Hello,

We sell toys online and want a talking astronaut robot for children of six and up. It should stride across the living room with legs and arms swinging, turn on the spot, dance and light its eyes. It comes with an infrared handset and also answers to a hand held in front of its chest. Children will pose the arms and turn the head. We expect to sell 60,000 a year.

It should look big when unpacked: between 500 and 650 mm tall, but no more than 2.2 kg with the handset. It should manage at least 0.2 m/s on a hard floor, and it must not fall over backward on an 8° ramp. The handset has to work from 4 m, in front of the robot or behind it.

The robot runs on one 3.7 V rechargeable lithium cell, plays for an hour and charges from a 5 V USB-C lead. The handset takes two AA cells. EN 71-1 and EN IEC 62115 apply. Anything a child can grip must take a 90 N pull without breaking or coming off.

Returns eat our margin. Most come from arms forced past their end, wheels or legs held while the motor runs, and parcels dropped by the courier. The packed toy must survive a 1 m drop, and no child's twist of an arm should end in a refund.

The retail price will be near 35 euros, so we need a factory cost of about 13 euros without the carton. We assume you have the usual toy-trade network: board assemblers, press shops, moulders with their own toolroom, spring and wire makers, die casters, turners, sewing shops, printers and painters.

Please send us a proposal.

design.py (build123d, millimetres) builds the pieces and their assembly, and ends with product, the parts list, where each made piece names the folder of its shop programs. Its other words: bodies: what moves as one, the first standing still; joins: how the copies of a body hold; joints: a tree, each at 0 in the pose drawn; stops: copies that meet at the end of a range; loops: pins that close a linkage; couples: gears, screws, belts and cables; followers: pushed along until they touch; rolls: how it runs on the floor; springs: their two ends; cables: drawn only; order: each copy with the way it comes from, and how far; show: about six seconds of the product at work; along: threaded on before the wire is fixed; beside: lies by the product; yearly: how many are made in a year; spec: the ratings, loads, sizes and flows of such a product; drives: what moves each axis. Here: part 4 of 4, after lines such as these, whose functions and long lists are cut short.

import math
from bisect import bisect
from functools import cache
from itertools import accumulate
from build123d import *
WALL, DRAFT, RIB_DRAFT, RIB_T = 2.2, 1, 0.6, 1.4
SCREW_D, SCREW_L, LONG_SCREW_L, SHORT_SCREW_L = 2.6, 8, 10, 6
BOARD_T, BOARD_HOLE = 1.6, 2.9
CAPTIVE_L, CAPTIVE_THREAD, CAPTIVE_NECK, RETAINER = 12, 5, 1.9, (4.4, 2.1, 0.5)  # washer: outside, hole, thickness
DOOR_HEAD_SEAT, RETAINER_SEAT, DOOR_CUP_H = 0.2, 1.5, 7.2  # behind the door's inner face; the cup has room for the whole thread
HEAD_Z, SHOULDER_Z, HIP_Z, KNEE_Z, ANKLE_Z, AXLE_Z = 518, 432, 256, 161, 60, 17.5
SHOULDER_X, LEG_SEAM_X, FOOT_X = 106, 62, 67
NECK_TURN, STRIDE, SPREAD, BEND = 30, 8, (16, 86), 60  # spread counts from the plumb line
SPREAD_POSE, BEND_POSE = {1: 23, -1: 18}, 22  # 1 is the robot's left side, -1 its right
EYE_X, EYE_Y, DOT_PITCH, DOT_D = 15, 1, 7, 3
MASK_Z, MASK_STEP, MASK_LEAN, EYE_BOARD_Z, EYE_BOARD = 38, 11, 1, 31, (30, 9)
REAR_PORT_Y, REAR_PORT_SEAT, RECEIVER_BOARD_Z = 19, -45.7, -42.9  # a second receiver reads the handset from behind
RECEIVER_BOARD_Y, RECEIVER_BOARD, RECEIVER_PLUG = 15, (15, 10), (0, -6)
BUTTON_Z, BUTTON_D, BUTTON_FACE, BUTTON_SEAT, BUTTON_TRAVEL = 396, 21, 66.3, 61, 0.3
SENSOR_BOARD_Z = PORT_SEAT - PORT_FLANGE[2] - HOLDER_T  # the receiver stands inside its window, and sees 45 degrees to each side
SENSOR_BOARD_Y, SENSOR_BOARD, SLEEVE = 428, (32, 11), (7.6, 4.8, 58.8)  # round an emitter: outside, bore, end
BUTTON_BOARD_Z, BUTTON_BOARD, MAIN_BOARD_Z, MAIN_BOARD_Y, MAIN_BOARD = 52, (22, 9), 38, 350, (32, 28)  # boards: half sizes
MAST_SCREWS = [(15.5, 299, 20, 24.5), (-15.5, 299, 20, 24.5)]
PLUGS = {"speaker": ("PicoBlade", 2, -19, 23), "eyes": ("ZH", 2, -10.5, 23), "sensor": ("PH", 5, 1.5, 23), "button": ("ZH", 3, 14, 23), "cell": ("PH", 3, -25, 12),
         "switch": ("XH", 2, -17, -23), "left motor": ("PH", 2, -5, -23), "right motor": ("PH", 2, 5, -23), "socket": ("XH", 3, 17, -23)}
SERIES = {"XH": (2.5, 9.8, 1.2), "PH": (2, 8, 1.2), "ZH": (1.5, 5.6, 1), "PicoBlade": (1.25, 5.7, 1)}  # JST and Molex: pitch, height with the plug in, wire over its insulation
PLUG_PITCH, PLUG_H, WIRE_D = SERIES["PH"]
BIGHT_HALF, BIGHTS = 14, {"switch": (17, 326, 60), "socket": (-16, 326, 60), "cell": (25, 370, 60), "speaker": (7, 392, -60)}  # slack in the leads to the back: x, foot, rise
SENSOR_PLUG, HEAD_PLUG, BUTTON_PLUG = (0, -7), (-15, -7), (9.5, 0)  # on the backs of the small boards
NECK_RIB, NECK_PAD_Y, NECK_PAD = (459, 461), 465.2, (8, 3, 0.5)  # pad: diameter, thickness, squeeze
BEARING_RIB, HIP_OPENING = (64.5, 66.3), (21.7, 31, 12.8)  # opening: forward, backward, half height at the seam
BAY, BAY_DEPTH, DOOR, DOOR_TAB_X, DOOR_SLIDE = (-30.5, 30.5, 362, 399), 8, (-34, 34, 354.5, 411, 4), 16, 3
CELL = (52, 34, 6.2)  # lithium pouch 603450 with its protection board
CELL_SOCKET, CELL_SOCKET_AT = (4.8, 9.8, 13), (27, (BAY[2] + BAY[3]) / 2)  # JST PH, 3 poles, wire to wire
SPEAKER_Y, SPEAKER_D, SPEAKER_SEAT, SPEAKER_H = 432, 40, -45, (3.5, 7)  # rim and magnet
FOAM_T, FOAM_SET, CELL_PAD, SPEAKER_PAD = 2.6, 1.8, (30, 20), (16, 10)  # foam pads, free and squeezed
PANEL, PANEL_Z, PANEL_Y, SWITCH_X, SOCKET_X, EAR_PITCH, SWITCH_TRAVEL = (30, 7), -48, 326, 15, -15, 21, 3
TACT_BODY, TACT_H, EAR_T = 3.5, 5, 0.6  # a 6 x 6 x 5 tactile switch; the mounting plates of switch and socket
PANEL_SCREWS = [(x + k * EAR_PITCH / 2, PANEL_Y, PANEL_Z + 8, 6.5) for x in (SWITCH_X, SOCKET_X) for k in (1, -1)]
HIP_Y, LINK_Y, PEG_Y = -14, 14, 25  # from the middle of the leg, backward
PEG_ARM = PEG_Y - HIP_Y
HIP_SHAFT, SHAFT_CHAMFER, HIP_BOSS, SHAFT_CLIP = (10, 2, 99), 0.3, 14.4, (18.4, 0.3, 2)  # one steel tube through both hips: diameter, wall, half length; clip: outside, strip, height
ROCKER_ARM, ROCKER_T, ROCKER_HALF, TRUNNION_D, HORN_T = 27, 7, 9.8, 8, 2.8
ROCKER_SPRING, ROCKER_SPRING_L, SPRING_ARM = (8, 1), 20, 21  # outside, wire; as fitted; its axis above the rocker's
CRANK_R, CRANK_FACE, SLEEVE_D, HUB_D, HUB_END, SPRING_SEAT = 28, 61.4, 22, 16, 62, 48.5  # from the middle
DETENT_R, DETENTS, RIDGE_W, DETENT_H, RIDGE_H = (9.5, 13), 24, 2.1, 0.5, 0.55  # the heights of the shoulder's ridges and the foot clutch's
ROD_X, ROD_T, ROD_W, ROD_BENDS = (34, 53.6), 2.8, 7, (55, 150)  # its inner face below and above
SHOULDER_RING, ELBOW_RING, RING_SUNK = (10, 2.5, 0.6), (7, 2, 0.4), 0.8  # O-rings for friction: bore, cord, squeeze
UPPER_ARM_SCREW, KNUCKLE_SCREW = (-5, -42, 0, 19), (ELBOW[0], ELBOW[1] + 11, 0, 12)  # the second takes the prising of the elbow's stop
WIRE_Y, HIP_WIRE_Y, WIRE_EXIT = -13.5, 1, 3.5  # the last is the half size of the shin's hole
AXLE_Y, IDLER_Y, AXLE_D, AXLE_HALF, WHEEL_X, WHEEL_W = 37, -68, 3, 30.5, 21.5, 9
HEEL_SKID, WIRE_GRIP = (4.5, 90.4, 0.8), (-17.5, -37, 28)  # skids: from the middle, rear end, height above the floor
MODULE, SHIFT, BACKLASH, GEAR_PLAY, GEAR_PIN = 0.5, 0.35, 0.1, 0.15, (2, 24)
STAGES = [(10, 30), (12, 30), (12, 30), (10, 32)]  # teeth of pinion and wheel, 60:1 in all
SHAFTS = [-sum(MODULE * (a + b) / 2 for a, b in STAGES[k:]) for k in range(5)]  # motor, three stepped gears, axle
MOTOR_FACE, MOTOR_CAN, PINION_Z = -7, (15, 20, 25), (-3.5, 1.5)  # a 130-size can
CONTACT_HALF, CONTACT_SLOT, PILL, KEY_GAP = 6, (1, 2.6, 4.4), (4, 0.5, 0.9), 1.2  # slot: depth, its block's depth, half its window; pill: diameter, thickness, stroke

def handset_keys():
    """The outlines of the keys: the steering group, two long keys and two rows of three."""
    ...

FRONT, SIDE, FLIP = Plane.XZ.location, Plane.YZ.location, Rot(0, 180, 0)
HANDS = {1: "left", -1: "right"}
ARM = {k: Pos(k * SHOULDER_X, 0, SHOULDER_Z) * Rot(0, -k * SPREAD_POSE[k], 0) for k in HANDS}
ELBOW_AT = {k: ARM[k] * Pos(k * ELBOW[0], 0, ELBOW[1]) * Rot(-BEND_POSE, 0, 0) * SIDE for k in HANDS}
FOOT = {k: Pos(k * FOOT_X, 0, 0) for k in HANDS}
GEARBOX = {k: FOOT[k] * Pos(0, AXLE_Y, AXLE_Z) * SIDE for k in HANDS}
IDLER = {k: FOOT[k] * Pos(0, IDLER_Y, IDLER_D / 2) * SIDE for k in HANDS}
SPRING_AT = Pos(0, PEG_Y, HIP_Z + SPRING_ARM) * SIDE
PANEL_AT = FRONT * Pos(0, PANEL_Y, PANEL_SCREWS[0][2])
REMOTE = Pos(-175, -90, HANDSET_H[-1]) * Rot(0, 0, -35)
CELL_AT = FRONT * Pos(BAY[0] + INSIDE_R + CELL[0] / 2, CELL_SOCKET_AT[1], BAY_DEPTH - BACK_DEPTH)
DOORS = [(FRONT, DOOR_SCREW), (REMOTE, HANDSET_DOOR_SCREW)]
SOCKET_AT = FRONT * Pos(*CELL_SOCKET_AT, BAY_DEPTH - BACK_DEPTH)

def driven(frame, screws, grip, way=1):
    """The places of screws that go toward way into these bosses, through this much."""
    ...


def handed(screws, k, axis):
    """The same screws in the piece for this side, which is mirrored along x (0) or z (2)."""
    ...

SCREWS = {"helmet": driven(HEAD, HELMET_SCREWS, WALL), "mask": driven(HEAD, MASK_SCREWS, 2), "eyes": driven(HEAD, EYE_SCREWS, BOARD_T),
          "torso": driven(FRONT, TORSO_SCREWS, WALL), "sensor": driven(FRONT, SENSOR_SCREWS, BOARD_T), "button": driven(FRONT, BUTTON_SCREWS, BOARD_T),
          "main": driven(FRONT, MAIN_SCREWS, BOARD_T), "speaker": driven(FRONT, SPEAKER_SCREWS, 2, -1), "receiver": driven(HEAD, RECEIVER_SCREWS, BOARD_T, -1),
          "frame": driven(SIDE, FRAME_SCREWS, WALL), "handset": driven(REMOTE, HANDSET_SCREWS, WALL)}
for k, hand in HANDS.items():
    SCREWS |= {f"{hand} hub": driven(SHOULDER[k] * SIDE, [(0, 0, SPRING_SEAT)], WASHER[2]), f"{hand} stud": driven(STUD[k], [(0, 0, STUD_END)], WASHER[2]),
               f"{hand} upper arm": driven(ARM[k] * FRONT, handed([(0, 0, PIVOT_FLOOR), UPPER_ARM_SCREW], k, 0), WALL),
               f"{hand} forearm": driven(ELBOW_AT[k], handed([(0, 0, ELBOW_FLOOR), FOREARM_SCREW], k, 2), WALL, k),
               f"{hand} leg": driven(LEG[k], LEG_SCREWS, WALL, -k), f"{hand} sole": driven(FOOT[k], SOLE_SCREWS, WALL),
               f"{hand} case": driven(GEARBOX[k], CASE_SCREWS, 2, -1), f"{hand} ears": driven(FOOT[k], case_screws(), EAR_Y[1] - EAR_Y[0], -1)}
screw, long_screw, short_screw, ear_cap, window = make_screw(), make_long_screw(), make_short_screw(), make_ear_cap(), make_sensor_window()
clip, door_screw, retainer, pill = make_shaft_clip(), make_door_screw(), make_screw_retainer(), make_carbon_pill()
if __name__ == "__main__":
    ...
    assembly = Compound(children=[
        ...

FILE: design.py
        *[place * long_screw for k in HANDS for place in driven(ARM[k] * FRONT, handed([KNUCKLE_SCREW], k, 0), WALL)],  # Long screw
        *[place * door_screw for frame, at in DOORS for place in driven(frame, [at], DOOR_CUP_H - DOOR_HEAD_SEAT)],  # Door screw
        *[frame * Pos(x, y, seat - DOOR_CUP_H + RETAINER_SEAT) * retainer for frame, (x, y, seat, _) in DOORS],  # Screw retainer
        *[place * short_screw for place in driven(FRONT, PANEL_SCREWS, EAR_T, -1)],  # Short screw
    ])

# ================================================================ the product
WHITE, SILVER, BLACK, GREY, NATURAL = "#f4f5f9 plastic", "#b9b9bd paint", "#141416 plastic", "#55585c plastic", "#ece8da plastic"
POM, WIRE, TUBE = "acetal (POM)", "cold-heading steel C10C", "structural steel S355"
MADE = {("ABS", WHITE): ["Torso front", "Torso rear", "Battery door", "Chest button", "Helmet front", "Helmet rear", "Shoulder guard", "Boot", "Sole", "Handset top", "Handset bottom", "Handset door",
                         *(f"{hand} {piece}" for hand in ("Left", "Right") for piece in ("upper arm front", "upper arm rear", "forearm outer", "forearm inner", "hand", "leg outer", "leg inner", "hip cover"))],
        ("ABS", SILVER): ["Ear cap", "Joint cap", "Ankle cap", "Thigh plate"],
        ("ABS", BLACK): ["Eye mask", "Sensor holder"],
        ("ABS", GREY): ["Speaker clamp", "Left pelvis frame", "Right pelvis frame", "Leg link"],
        ("PC", "#0b0b0e plastic"): ["Visor", "Sensor window"],  # smoked: they look black, but pass the eyes' light and infrared
        ("PS", "opal white plastic"): ["Eye diffuser"],
        (POM, NATURAL): ["Rocker", "Left arm rod", "Right arm rod", "Crank", "Gear case", "Gear lid", "Pinion", "Step gear", "Last step gear", "Output gear", "Clutch dog", "Drive wheel", "Idler wheel"],
        ("die-cast zinc (Zamak 5)", "zinc steel"): ["Shoulder hub"],  # a bare casting, which looks like zinc-plated steel
        ("PA6", NATURAL): ["Detent disc"],  # it rubs on the acetal of the crank
        ("TPE", "black rubber"): ["Tyre"],
        ("silicone", "#4a4a4c rubber"): ["Keypad"],
        (WIRE, "nickel steel"): ["Leg pin", "Leg peg", "Link shaft", "Drive axle", "Idler axle"],
        (TUBE, "zinc steel"): ["Hip shaft"],
        ("spring steel", "spring steel"): ["Detent spring", "Clutch spring", "Rocker spring"],
        ("FR4", "#1f6b3b plastic"): ["Main board", "Sensor board", "Receiver board", "Button board", "Eye board", "Handset board"]}
MOTOR, SWITCH, TACT = "130-size brushed DC motor 3.7 V, 1.5 A stalled, with knurled shaft and 100 nF suppressor", f"panel slide switch SPDT 3 A, fixing holes {EAR_PITCH} apart", "tactile switch 6 x 6 x 5, 1.6 N"
BOUGHT = {"Screw": {"bought": f"TAPPING {SCREW_D}x{SCREW_L}"}, "Long screw": {"bought": f"TAPPING {SCREW_D}x{LONG_SCREW_L}"}, "Short screw": {"bought": f"TAPPING {SCREW_D}x{SHORT_SCREW_L}"},
          "Gear pin": {"bought": "ISO2338 %dx%d" % GEAR_PIN}, "Shoulder ring": {"bought": "ORING %gx%g" % SHOULDER_RING[:2]}, "Elbow ring": {"bought": "ORING %gx%g" % ELBOW_RING[:2]},
          "Door screw": {"bought": f"captive pan-head tapping screw {SCREW_D} x {CAPTIVE_L} for battery doors, with relieved neck", "material": "steel", "finish": "zinc steel", "grams": 0.6,
                         "threads": [{"male": True, "d": SCREW_D, "pitch": -0.9, "from": (0, 0, CAPTIVE_THREAD - CAPTIVE_L), "to": (0, 0, -CAPTIVE_L)}]},
          "Screw retainer": {"bought": "nylon retaining washer for captive screws, %g x %g x %g" % RETAINER, "material": "PA6", "finish": NATURAL, "grams": 0.01, "flexible": True},
          "Shaft clip": {"bought": f"push-on fixing washer for a {HIP_SHAFT[0]} mm shaft", "material": "spring steel", "finish": "blackened steel", "grams": 0.45, "flexible": True},
          "Carbon pill": {"bought": "conductive carbon rubber contact pill %g x %g, under 200 ohm" % PILL[:2], "material": "silicone", "finish": "black rubber", "grams": 0.01},
          "Neck pad": {"bought": "FOOT %dx%d" % NECK_PAD[:2]},
          "Washer": {"bought": "large washer DIN 9021 M3", "material": "steel", "finish": "zinc steel", "grams": 0.35},
          "Motor": {"bought": MOTOR, "material": "steel", "finish": "zinc steel", "grams": 11}, "Motor rotor": {"bought": MOTOR, "material": "steel", "finish": "steel", "grams": 6},
          "Speaker": {"bought": "speaker 40 mm 8 ohm 0.5 W", "material": "steel", "finish": "zinc steel", "grams": 9},
          "Cell": {"bought": "lithium polymer cell 603450 3.7 V 1200 mAh with protection circuit, NTC thermistor and 3-pin PH plug", "material": "aluminium", "finish": "aluminium", "grams": 23},
          **{name: {"bought": f"{sides}-sided adhesive foam pad {length} x {width} x {FOAM_T}", "material": "foam", "finish": "black foam", "grams": 0.1}
             for name, sides, (length, width) in (("Cell pad", "single", CELL_PAD), ("Speaker pad", "double", SPEAKER_PAD))},
          "Cell socket": {"bought": "JST PH 3-pin wire-to-wire connector, 2 A", "material": "PA6", "finish": NATURAL, "grams": 0.5},
          "Power switch": {"bought": SWITCH, "material": "steel", "finish": "zinc steel", "grams": 2}, "Power knob": {"bought": SWITCH, "material": "PA6", "finish": BLACK, "grams": 0.3},
          "Charge socket": {"bought": f"panel USB-C charging socket 5 V 1 A, fixing holes {EAR_PITCH} apart", "material": "steel", "finish": "nickel steel", "grams": 2},
          "Button switch": {"bought": TACT, "material": "PA6", "finish": BLACK, "grams": 0.2}, "Button plunger": {"bought": TACT, "material": "PA6", "finish": BLACK, "grams": 0.05},
          "AA cell": {"bought": "CELL AA"}, "Emitter": {"bought": "infrared LED 5 mm 940 nm", "material": "acrylic", "finish": "#3a3f4a plastic", "grams": 0.3},
          **{f"{name} contact": {"bought": f"AA battery contact, {kind}", "material": "spring steel", "finish": "nickel steel", "grams": grams}
             for name, kind, grams in (("Plus", "dimpled plate with solder tab", 0.6), ("Minus", "conical spring with solder tab", 0.8), ("Bridge", "dimple and conical spring", 1.4))}}
X, Y, Z = Vector(1, 0, 0), Vector(0, 1, 0), Vector(0, 0, 1)


def screws(group):
    first = sum(map(len, list(SCREWS.values())[:list(SCREWS).index(group)]))
    return [f"Screw-{first + n + 1}" for n in range(len(SCREWS[group]))]


def own(k, piece, each=1, after=0):
    """This side's copies of a piece that both sides have."""
    return [f"{piece}-{after + (k < 0) * each + n + 1}" for n in range(each)]


def sided(k, *pieces):
    return [f"{HANDS[k].capitalize()} {piece}-1" for piece in pieces]


def spot(frame, *at):
    return (frame * Pos(*at)).position


def way(frame, *along):
    return spot(frame, *along) - frame.position


def put(copies, source=None, travel=40):
    return {"put": [copies] if isinstance(copies, str) else copies} | ({} if source is None else {"from": source, "travel": travel})


def hinge(name, on, at, axis, span=None, **more):
    return {"name": name, "type": "hinge", "on": on, "moves": more.pop("moves", name), "at": at, "axis": axis} | ({"range": span} if span else {}) | more


bodies = {"torso": ["Torso front-1"],
          "head": ["Helmet front-1", "Helmet rear-1", "Visor-1", "Ear cap-1", "Ear cap-2", "Eye mask-1", "Eye diffuser-1", "Eye board-1", "Sensor window-4", "Receiver board-1",
                   *(s for n in ("helmet", "mask", "eyes", "receiver") for s in screws(n))],
          "rocker": ["Rocker-1"], "power": ["Power knob-1"],
          "button": ["Chest button-1", "Button plunger-1"]}  # the button only lies on the plunger, with 0.3 of free play ahead of it
joints = [hinge("neck", "torso", (0, 0, HEAD_Z), Z, (-NECK_TURN, NECK_TURN), moves="head", holds_by=["Neck pad-1", "Helmet front-1"]),
          hinge("rocker", "torso", (0, PEG_Y, HIP_Z), Y),
          {"name": "button", "type": "slide", "on": "torso", "moves": "button", "at": (0, -BUTTON_FACE, BUTTON_Z), "axis": Y, "range": (0, BUTTON_TRAVEL), "holds_by": ["Button switch-1", "Button plunger-1"]},
          {"name": "power", "type": "slide", "on": "torso", "moves": "power", "at": spot(PANEL_AT, SWITCH_X, 0, 0), "axis": -X, "range": (0, SWITCH_TRAVEL), "holds_by": ["Power switch-1", "Power knob-1"]}]
stops = [{"joint": "neck", "at": a, "between": ["Helmet rear-1", "Torso rear-1"]} for a in (-NECK_TURN, NECK_TURN)]
pills = [f"Carbon pill-{n + 1}" for n in range(len(handset_keys()))]
joins = [["Visor-1", "Helmet front-1", "glue"], ["Sensor window-4", "Helmet rear-1", "glue"], ["Neck pad-1", "Torso front-1", "glue"], ["Cell pad-1", "Battery door-1", "glue"],
         ["Speaker pad-1", "Speaker-1", "glue"], ["Speaker pad-1", "Speaker clamp-1", "glue"], ["Cell socket-1", "Torso rear-1", "glue"], ["Button switch-1", "Button board-1", "solder"],
         *([f"{piece}-1", "Handset board-1", "solder"] for piece in ("Emitter", "Plus contact", "Minus contact")),
         *([f"{name} contact-1", "Handset bottom-1", "press"] for name in ("Plus", "Minus", "Bridge")), *([copy, "Keypad-1", "overmould"] for copy in pills),
         ["Screw retainer-1", "Battery door-1", "press"], ["Screw retainer-2", "Handset door-1", "press"]]
# The rocker's spring holds the legs together with 0.5 N m. At full stride it gives 0.9 N m, against 0.3 from the robot's weight: that leaves 1.3 to 1.5 N at each foot
springs = [{"copy": "Rocker spring-1", "from": ["torso", spot(SPRING_AT, 0, 0, -ROCKER_SPRING_L / 2)], "to": ["rocker", spot(SPRING_AT, 0, 0, ROCKER_SPRING_L / 2)], "window": True}]
loops, couples, followers, drives, wheels, groups = [], [], [], [], [], []

for k, hand in HANDS.items():
    leg, bar, foot, rod_body, rocking, shoulder, click, upper, fore = (f"{hand} {n}" for n in ("leg", "link", "foot", "rod", "crank", "shoulder", "detent", "upper arm", "forearm"))
    train = [f"{hand} {n}" for n in ("motor", "first gear", "second gear", "third gear", "wheels")]
    out, arm_out = X * k, way(ELBOW_AT[k], 0, 0, k)
    leg_outer, leg_inner, hip_cover, frame_copy, rod_copy = sided(k, "leg outer", "leg inner", "hip cover", "pelvis frame", "arm rod")
    arm_front, arm_rear, fore_outer, fore_inner, hand_copy = sided(k, "upper arm front", "upper arm rear", "forearm outer", "forearm inner", "hand")
    one = lambda piece: own(k, piece)[0]
    crank_copy, peg_copy = one("Crank"), one("Leg peg")
    ankle_pins, elbow_caps, knee_caps, ankle_caps = own(k, "Leg pin", 2), own(k, "Joint cap", 2), own(k, "Joint cap", 2, 4), own(k, "Ankle cap", 2)
    (hub_washer, stud_washer), knuckle_screw = own(k, "Washer", 2), own(k, "Long screw", 1, len(MAST_SCREWS))
    shoulder_ring, elbow_ring = one("Shoulder ring"), one("Elbow ring")
    gears = [one("Pinion"), *own(k, "Step gear", 2), one("Last step gear"), one("Output gear")]
    rims, tyres, idlers = own(k, "Drive wheel", 2), own(k, "Tyre", 2), own(k, "Idler wheel", 2)

    bodies |= {leg: [leg_outer, leg_inner, peg_copy, hip_cover, one("Thigh plate"), *knee_caps, *screws(leg)], bar: [one("Leg link")],
               foot: [*map(one, ("Boot", "Sole", "Gear case", "Gear lid", "Motor")), *own(k, "Gear pin", 3), *ankle_pins, *ankle_caps, *(s for n in ("sole", "case", "ears") for s in screws(f"{hand} {n}"))],
               train[0]: [one("Motor rotor"), gears[0]], **{name: [copy] for name, copy in zip(train[1:4], gears[1:4])},
               train[4]: [gears[4], *map(one, ("Drive axle", "Clutch dog", "Clutch spring")), *rims, *tyres],  # the output gear slips on the dog above 0.11 N m
               f"{hand} idlers": [one("Idler axle"), *idlers],
               rod_body: [rod_copy], rocking: [crank_copy, stud_washer, *screws(f"{hand} stud")],
               shoulder: [*map(one, ("Shoulder hub", "Shoulder guard", "Detent spring")), hub_washer, *screws(f"{hand} hub")], click: [one("Detent disc")],
               upper: [arm_front, arm_rear, shoulder_ring, *screws(upper), *knuckle_screw], fore: [fore_outer, fore_inner, hand_copy, elbow_ring, *elbow_caps, *screws(fore)]}
    spread, bend = tuple(a - SPREAD_POSE[k] for a in SPREAD), (-BEND_POSE, BEND - BEND_POSE)
    # The hips have no drive: the feet swing them as they roll past each other, and the rocker's spring brings them back
    joints += [hinge(f"{hand} hip", "torso", (k * LEG_SEAM_X, HIP_Y, HIP_Z), -X, (-STRIDE, STRIDE), moves=leg, holds_by="load"),
               hinge(bar, "torso", (k * LEG_SEAM_X, LINK_Y, HIP_Z), -X),
               hinge(f"{hand} ankle", leg, (k * FOOT_X, HIP_Y, ANKLE_Z), -X, moves=foot),
               *(hinge(name, foot, spot(GEARBOX[k], x, 0, 5), X) for name, x in zip(train, SHAFTS)),
               hinge(f"{hand} idlers", foot, IDLER[k].position, X),
               hinge(rod_body, leg, (k * (ROD_X[0] + ROD_T / 2), PEG_Y, HIP_Z), -X),
               hinge(rocking, "torso", (k * BEARING_RIB[1], 0, SHOULDER_Z), -X),
               hinge(shoulder, rocking, (k * BEARING_RIB[1], 0, SHOULDER_Z), -X, holds_by=[one("Detent disc"), crank_copy]),  # set by hand in steps of 15 degrees, all round
               {"name": click, "type": "slide", "on": shoulder, "moves": click, "at": (k * CRANK_FACE, 0, SHOULDER_Z), "axis": -out, "range": (0, DETENT_H + 0.1)},
               hinge(f"{hand} spread", shoulder, ARM[k].position, -Y * k, spread, moves=upper, holds_by=[shoulder_ring, one("Shoulder hub")]),
               hinge(f"{hand} elbow", upper, ELBOW_AT[k].position, -way(ELBOW_AT[k], 0, 0, 1), bend, moves=fore, holds_by=[elbow_ring, arm_front])]
    loops += [{"between": [bar, foot], "at": (k * LEG_SEAM_X, LINK_Y, ANKLE_Z), "axis": X},
              {"between": [rod_body, rocking], "at": (k * (ROD_X[1] + ROD_T / 2), -CRANK_R, SHOULDER_Z), "axis": X},
              {"between": [leg, "rocker"], "type": "slot", "at": (k * ROCKER_ARM, PEG_Y, HIP_Z), "axis": Y, "along": (Y * ROCKER_ARM - out * PEG_ARM).normalized()}]  # the peg creeps across the fork's jaws
    couples += [{"follows": train[n], "drive": train[n + 1], "ratio": -STAGES[n][1] / STAGES[n][0], "between": gears[n:n + 2]} for n in (3, 2, 1, 0)]
    followers += [{"joint": click, "between": [one("Detent disc"), crank_copy], "toward": -1}]
    springs += [{"copy": one("Detent spring"), "from": [shoulder, (k * SPRING_SEAT, 0, SHOULDER_Z)], "to": [click, (k * (CRANK_FACE - WALL), 0, SHOULDER_Z)]}]
    stops += [*({"joint": f"{hand} hip", "at": a, "between": [peg_copy, frame_copy]} for a in (-STRIDE, STRIDE)),
              *({"joint": f"{hand} spread", "at": a, "between": [arm_front, one("Shoulder hub")]} for a in spread),
              *({"joint": f"{hand} elbow", "at": a, "between": [fore_outer, half]} for a, half in zip(bend, (arm_rear, arm_front)))]
    drives += [{"joint": train[4], "by": [one("Motor"), one("Motor rotor")], "rated": 0.02, "peak": 0.1, "speed": 800, "brake": False}]
    wheels += [[train[4], *tyres], [f"{hand} idlers", *idlers]]
    # Steel is pressed into plastic on a knurl, and the tyres are stretched over a ridge. Caps and hip covers fit tightly and get a dab of hot-melt,
    # so that they can be prised off the screws, pins and clips under them
    joins += [[gears[0], one("Motor rotor"), "press"], [peg_copy, leg_inner, "press"], [hip_cover, leg_outer, "glue"],
              *([copy, one("Drive axle"), "press"] for copy in (one("Clutch dog"), *rims)), *([t, r, "press"] for t, r in zip(tyres, rims)), *([w, one("Idler axle"), "press"] for w in idlers),
              *([shaft, frame_copy, "press"] for shaft in ("Hip shaft-1", "Link shaft-1")), [one("Shaft clip"), "Hip shaft-1", "clamp"],
              *([pin, one("Boot"), "press"] for pin in ankle_pins), *([c, one("Boot"), "glue"] for c in ankle_caps),
              *([c, shell, "glue"] for c, shell in zip(elbow_caps + knee_caps, (fore_outer, fore_inner, leg_outer, leg_inner)))]

    group = lambda name, *steps: {"group": f"{hand} {name}", "steps": list(steps)}
    made_up = lambda name, source=None, travel=40: put(f"@{hand} {name}", source, travel)
    groups += [group("motor unit", put([one("Motor"), one("Motor rotor")]), put(gears[0], X, 10)),
               group("clutch", put(one("Drive axle")), *(put(c, X) for c in (one("Clutch spring"), gears[4], one("Clutch dog")))),
               *(group(f"wheel {n + 1}", put(rims[n]), put(tyres[n], X * side, 12)) for n, side in enumerate((1, -1))),
               group("gearbox", put(one("Gear case")), made_up("motor unit", X, 60), put(own(k, "Gear pin", 3), X), *(put(g, X) for g in gears[1:4]), made_up("clutch", X, 60),
                     put(one("Gear lid"), X), put(screws(f"{hand} case"), X, 15), made_up("wheel 1", X, 15), made_up("wheel 2", -X, 20)),
               group("idler set", put(one("Idler axle")), put(idlers[0], X, 15), put(idlers[1], -X, 15)),
               group("boot", put(one("Sole")), made_up("gearbox", Z), put(screws(f"{hand} ears"), Z, 25), made_up("idler set", Z), put(one("Boot"), Z), put(screws(f"{hand} sole"), -Z)),
               group("leg shell", put(leg_inner), put(peg_copy, out, 45), put(one("Leg link"), out), put(one("Thigh plate"), out), put(leg_outer, out), put(screws(leg), out, 50), put(knee_caps[0], out, 10), put(knee_caps[1], -out, 10)),
               group("leg unit", made_up("boot"), made_up("leg shell", Z, 70), *(put(pin, X, 95) for pin in ankle_pins), put(ankle_caps[0], X, 10), put(ankle_caps[1], -X, 10)),  # the link's pin first
               group("arm", put(arm_front), put(one("Shoulder hub"), Y), put(shoulder_ring, Y), put(arm_rear, Y), put(screws(upper) + knuckle_screw, Y),
                     put(fore_outer, arm_out, 50), put(elbow_ring, -arm_out), put(hand_copy, -arm_out, 60), put(fore_inner, -arm_out, 70), put(screws(fore), -arm_out),
                     put(elbow_caps[0], arm_out, 10), put(elbow_caps[1], -arm_out, 10),
                     *(put(c, -out, 70) for c in (one("Shoulder guard"), crank_copy, one("Detent disc"), one("Detent spring"), hub_washer, screws(f"{hand} hub"), rod_copy, stud_washer, screws(f"{hand} stud"))))]

# Wires are laid in each leg and in the neck before its second half goes on, and are plugged before the back does; they have no steps here
order = [*groups,
         {"group": "rocker unit", "steps": [put("Rocker-1"), put("Rocker spring-1", Z, 15)]},
         {"group": "chassis", "steps": [put("Left pelvis frame-1"), put("Link shaft-1", -X, 80), put("@rocker unit", -X), put("Right pelvis frame-1", -X, 80), put(screws("frame"), -X), put("Hip shaft-1", X, 160),
                                        *(step for k, hand in HANDS.items() for step in (put(f"@{hand} leg unit", X * k, 80), put(own(k, "Shaft clip"), X * k, 10), put(sided(k, "hip cover"), X * k, 15)))]},
         {"group": "helmet back", "steps": [put("Helmet rear-1"), *(put(c, -Y, 70) for c in ("Sensor window-4", "Receiver board-1", screws("receiver")))]},
         {"group": "eyes", "steps": [put("Eye mask-1"), put("Eye diffuser-1", Y, 20), put("Eye board-1", Y, 20), put(screws("eyes"), Y, 20)]},
         {"group": "helmet", "steps": [put("Helmet front-1"), put("Visor-1", Y, 70), put("@eyes", Y, 60), put(screws("mask"), Y), put(["Ear cap-1", "Ear cap-2"], Y), put("@helmet back", Y), put(screws("helmet"), Y, 70)]},
         {"group": "button unit", "steps": [put("Button board-1"), put(["Button switch-1", "Button plunger-1"], -Y, 10)]},
         {"group": "back", "steps": [put("Torso rear-1"), put("Cell socket-1", Y, 25), put("Speaker-1", -Y, 80), put("Speaker pad-1", -Y, 80), put("Speaker clamp-1", -Y, 80), put(screws("speaker"), -Y, 80), put(["Power switch-1", "Power knob-1"], -Y, 80),
                                     put("Charge socket-1", -Y, 80), put([f"Short screw-{n + 1}" for n in range(len(PANEL_SCREWS))], -Y, 80)]},
         {"group": "door", "steps": [put("Battery door-1"), put("Cell pad-1", -Y, 10), put("Screw retainer-1", -Y, 10)]},
         put("Torso front-1"), *(put(f"Sensor window-{n}", Y, 80) for n in (1, 2, 3)),
         *(put(c, Y, 80) for c in ("Sensor holder-1", "Sensor board-1", screws("sensor"), "Chest button-1", "@button unit", screws("button"), "Main board-1", screws("main"), "Neck pad-1")),
         put("@chassis", Y, 110), put("@left arm", Y, 120), put("@right arm", Y, 120),
         put("@helmet", Y, 80), put("@back", Y, 70), put([*screws("torso"), "Long screw-1", "Long screw-2"], Y, 100),
         put("Cell-1", Y, 20), {"put": ["@door"], "path": [Z * DOOR_SLIDE, Y * 15]}, put("Door screw-1", Y, 15),
         {"group": "handset circuit", "steps": [put("Handset board-1"), put("Emitter-1", -Z, 10)]},
         {"group": "keys", "steps": [put("Keypad-1"), put(pills, -Z, 5)]},
         {"group": "handset lid", "steps": [put("Handset door-1"), put("Screw retainer-2", Z, 10)]},
         {"group": "handset", "steps": [put("Handset bottom-1"), put(["Plus contact-1", "Minus contact-1", "Bridge contact-1"], -Z, 25),
                                        *(put(c, Z, 20) for c in ("@handset circuit", "@keys", "Handset top-1")), put(screws("handset"), -Z, 30), put(["AA cell-1", "AA cell-2"], -Z, 20),
                                        {"put": ["@handset lid"], "path": [way(REMOTE, 0, DOOR_SLIDE, 0), Z * -15]}, put("Door screw-2", -Z, 15)]},
         put("@handset", Z)]


# Rails: the cell gives 3.7 V through a 2 A resettable fuse and the power switch, which cuts everything but the charger (5 V, 0.6 A from the USB-C socket).
# Switched 3.7 V feeds the motor driver (a bridge and a 26 AWG pair for each motor: 0.35 A running, limited to 0.9 A), the PAM8302 (speaker pair, 0.4 A)
# and the eyes' transistor (pair through the neck, 60 mA). A regulator gives 3 V, 80 mA to the controller, its sound memory, the sensor board (five cores),
# from which three cores go on through the neck to the rear receiver, and the chest button (pair).
# The handset's stop key and a time-out halt the motors, and they are locked while the cell charges.
def cable(d, colour, start, *stations):
    """Stations are (body, place) or (body, place, heading); one without a heading takes that from its neighbours."""
    stations = [start, *stations]
    places = [Vector(s[1]) for s in stations]
    heading = lambda n: ((places[n + 1] - places[n]).normalized() + (places[n] - places[n - 1]).normalized()).normalized()
    return {"d": d, "finish": f"{colour} plastic", "through": [[s[0], places[n], s[2] if len(s) > 2 else heading(n)] for n, s in enumerate(stations)]}


def plug_top(name):
    """How far a lead's plug stands above its board's far face."""
    return BOARD_T + SERIES[PLUGS[name][0]][1]


def outer_way(name):
    """How far a plug's first and last way lie from its middle."""
    series, ways, *_ = PLUGS[name]
    return (ways - 1) * SERIES[series][0] / 2


def main_plug(name, across=0):
    x, y = PLUGS[name][2:]
    return "torso", (across - x, plug_top(name) - MAIN_BOARD_Z, MAIN_BOARD_Y + y), Y


def pair(plug, route):
    """A red and a black wire from the outer ways of a socket of the main board; route gives the stations of the one on side 1 or -1."""
    return [cable(SERIES[PLUGS[plug][0]][2], colour, main_plug(plug, n * outer_way(plug)), *route(n)) for n, colour in ((1, "red"), (-1, "black"))]


def bight(plug, across):
    """A lead's slack in the middle of the chest, so that the back can be held off while it is plugged."""
    middle, foot, rise = BIGHTS[plug]
    x, up = middle + across, Z * math.copysign(1, rise)
    return [("torso", (x, -BIGHT_HALF, foot + rise / 2), up), ("torso", (x, 0, foot + rise), Y), ("torso", (x, BIGHT_HALF, foot + rise / 2), -up)]


def motor_route(k, n):
    """Down the pelvis, into the thigh between the two shafts, down the leg and out of the shin, with a slack bend just ahead of the ankle, and through the sole's grip."""
    leg, foot, x, end = f"{HANDS[k]} leg", f"{HANDS[k]} foot", k * LEG_SEAM_X, k * FOOT_X + MOTOR_FACE - MOTOR_CAN[2] - 3.2
    y, hip = (at - 0.7 * n * k for at in (WIRE_Y, HIP_WIRE_Y))
    return [("torso", (k * 15, y, 322)), ("torso", (k * 31, hip - 5, 303)), ("torso", (k * 36, hip, 268), -Z), (leg, (k * 47, hip, HIP_Z), X * k), (leg, (k * 58, hip - 4, 247)), (leg, (x, y, 230), -Z),
            (leg, (x, y + 3, KNEE_Z), -Z), (leg, (x, y, 100), -Z), (leg, (x, y + 8, ANKLE_Z), -Z), (leg, (x, y, 40), -Z), (foot, (x - 2, -26, 33 + 0.7 * n), -Y),
            (foot, spot(FOOT[k], *WIRE_GRIP) + Z * 0.7 * n, -X), (foot, (end, -22, AXLE_Z + 1 + 6.5 * n), Y), (foot, (end, AXLE_Y + SHAFTS[0] - 1, AXLE_Z + 6.5 * n), Y)]


panel_y = -PANEL_SCREWS[0][2]
cables = [*(wire for k, hand in HANDS.items() for wire in pair(f"{hand} motor", lambda n: motor_route(k, n))),
          *pair("switch", lambda n: [*bight("switch", n), ("torso", (SWITCH_X + 2.25 + 2.25 * n, panel_y - 11, PANEL_Y), Y)]),
          *pair("socket", lambda n: [*bight("socket", n), ("torso", (SOCKET_X + 2.5 * n, panel_y - 7, PANEL_Y), Y)]),
          *pair("speaker", lambda n: [*bight("speaker", n), ("torso", (3 * n, -SPEAKER_SEAT - SPEAKER_H[1], SPEAKER_Y - 15), Y)]),
          *pair("button", lambda n: [("torso", (n - 8, -19, 383 + n), Z), ("torso", (BUTTON_PLUG[0], plug_top("button") - BUTTON_BOARD_Z, BUTTON_Z + n * outer_way("button")), -Y)]),
          *pair("eyes", lambda n: [("torso", (10 + n, -6, 395)), ("torso", (n, 2, 445), Z), ("head", (n, 2, 485), Z), ("head", (n * outer_way("eyes"), plug_top("eyes") - EYE_BOARD_Z, HEAD_Z + EYE_Y), -Y)]),
          *(cable(WIRE_D, colour, main_plug("sensor", n * PLUG_PITCH), ("torso", (n * PLUG_PITCH - 1, -10, 398), Z),
                  ("torso", (SENSOR_PLUG[0] + n * PLUG_PITCH, BOARD_T + PLUG_H - SENSOR_BOARD_Z, SENSOR_BOARD_Y + SENSOR_PLUG[1]), -Y))
            for n, colour in zip((2, 1, 0, -1, -2), ("red", "black", "white", "yellow", "blue"))),
          *(cable(WIRE_D, colour, ("torso", (HEAD_PLUG[0] + n * PLUG_PITCH, BOARD_T + PLUG_H - SENSOR_BOARD_Z, SENSOR_BOARD_Y + HEAD_PLUG[1]), Y), ("torso", (n * PLUG_PITCH, -3, 445), Z),
                  ("head", (n * PLUG_PITCH, -3, 480), Z), ("head", (-n * PLUG_PITCH, -RECEIVER_BOARD_Z - BOARD_T - PLUG_H, HEAD_Z + RECEIVER_BOARD_Y + RECEIVER_PLUG[1]), Y))
            for n, colour in ((1, "red"), (0, "black"), (-1, "white"))),
          *(cable(WIRE_D, colour, *ends) for n, colour in ((1, "red"), (0, "black"), (-1, "white"))
            for ends in ((main_plug("cell", n * PLUG_PITCH), *bight("cell", n * PLUG_PITCH), ("torso", spot(SOCKET_AT, 0, n * PLUG_PITCH, CELL_SOCKET[2]), Y)),
                         (("torso", spot(SOCKET_AT, 0, n * PLUG_PITCH, -0.8), Y), ("torso", spot(CELL_AT, CELL[0] / 2, n * PLUG_PITCH, -5.4), -X))))]

product = {
    "name": "Astronaut walking robot",
    "yearly": 60000,
    "pieces": {name: {"folder": name.lower().replace(" ", "_"), "material": material, "finish": finish} for (material, finish), names in MADE.items() for name in names} | BOUGHT,
    "bodies": bodies, "joins": joins, "joints": joints, "stops": stops, "loops": loops, "couples": couples, "followers": followers, "springs": springs, "drives": drives, "cables": cables,
    "rolls": {"along": -Y, "wheels": wheels},
    "order": order,
    "beside": ["Handset bottom-1"],
    "show": [{"light": True, "move": {"neck": 25, "left hip": STRIDE, "roll": 40}, "seconds": 0.8},
             {"move": {"neck": -25, "left hip": -STRIDE, "roll": 100}, "seconds": 1},
             {"move": {"neck": 0, "left hip": STRIDE, "roll": 160}, "seconds": 1},
             {"move": {"left hip": 0, "roll": 320, "left shoulder": 90, "right shoulder": 45, "left elbow": 35, "right elbow": 35, "right spread": 45}, "seconds": 1.6},
             {"move": {"roll": 0, "left shoulder": 0, "right shoulder": 0, "left elbow": 0, "right elbow": 0, "right spread": 0, "left spread": 40}, "seconds": 1.8}],
    "spec": {"size": [None, None, 580], "volts": 3.7, "run_hours": 1, "grams": 2050,
             "loads": [{"on": "Left hand-1", "newtons": 90, "way": way(ELBOW_AT[1], 0, -1, 0)}]},  # the pull that EN 71-1 asks a toy's parts to bear
}
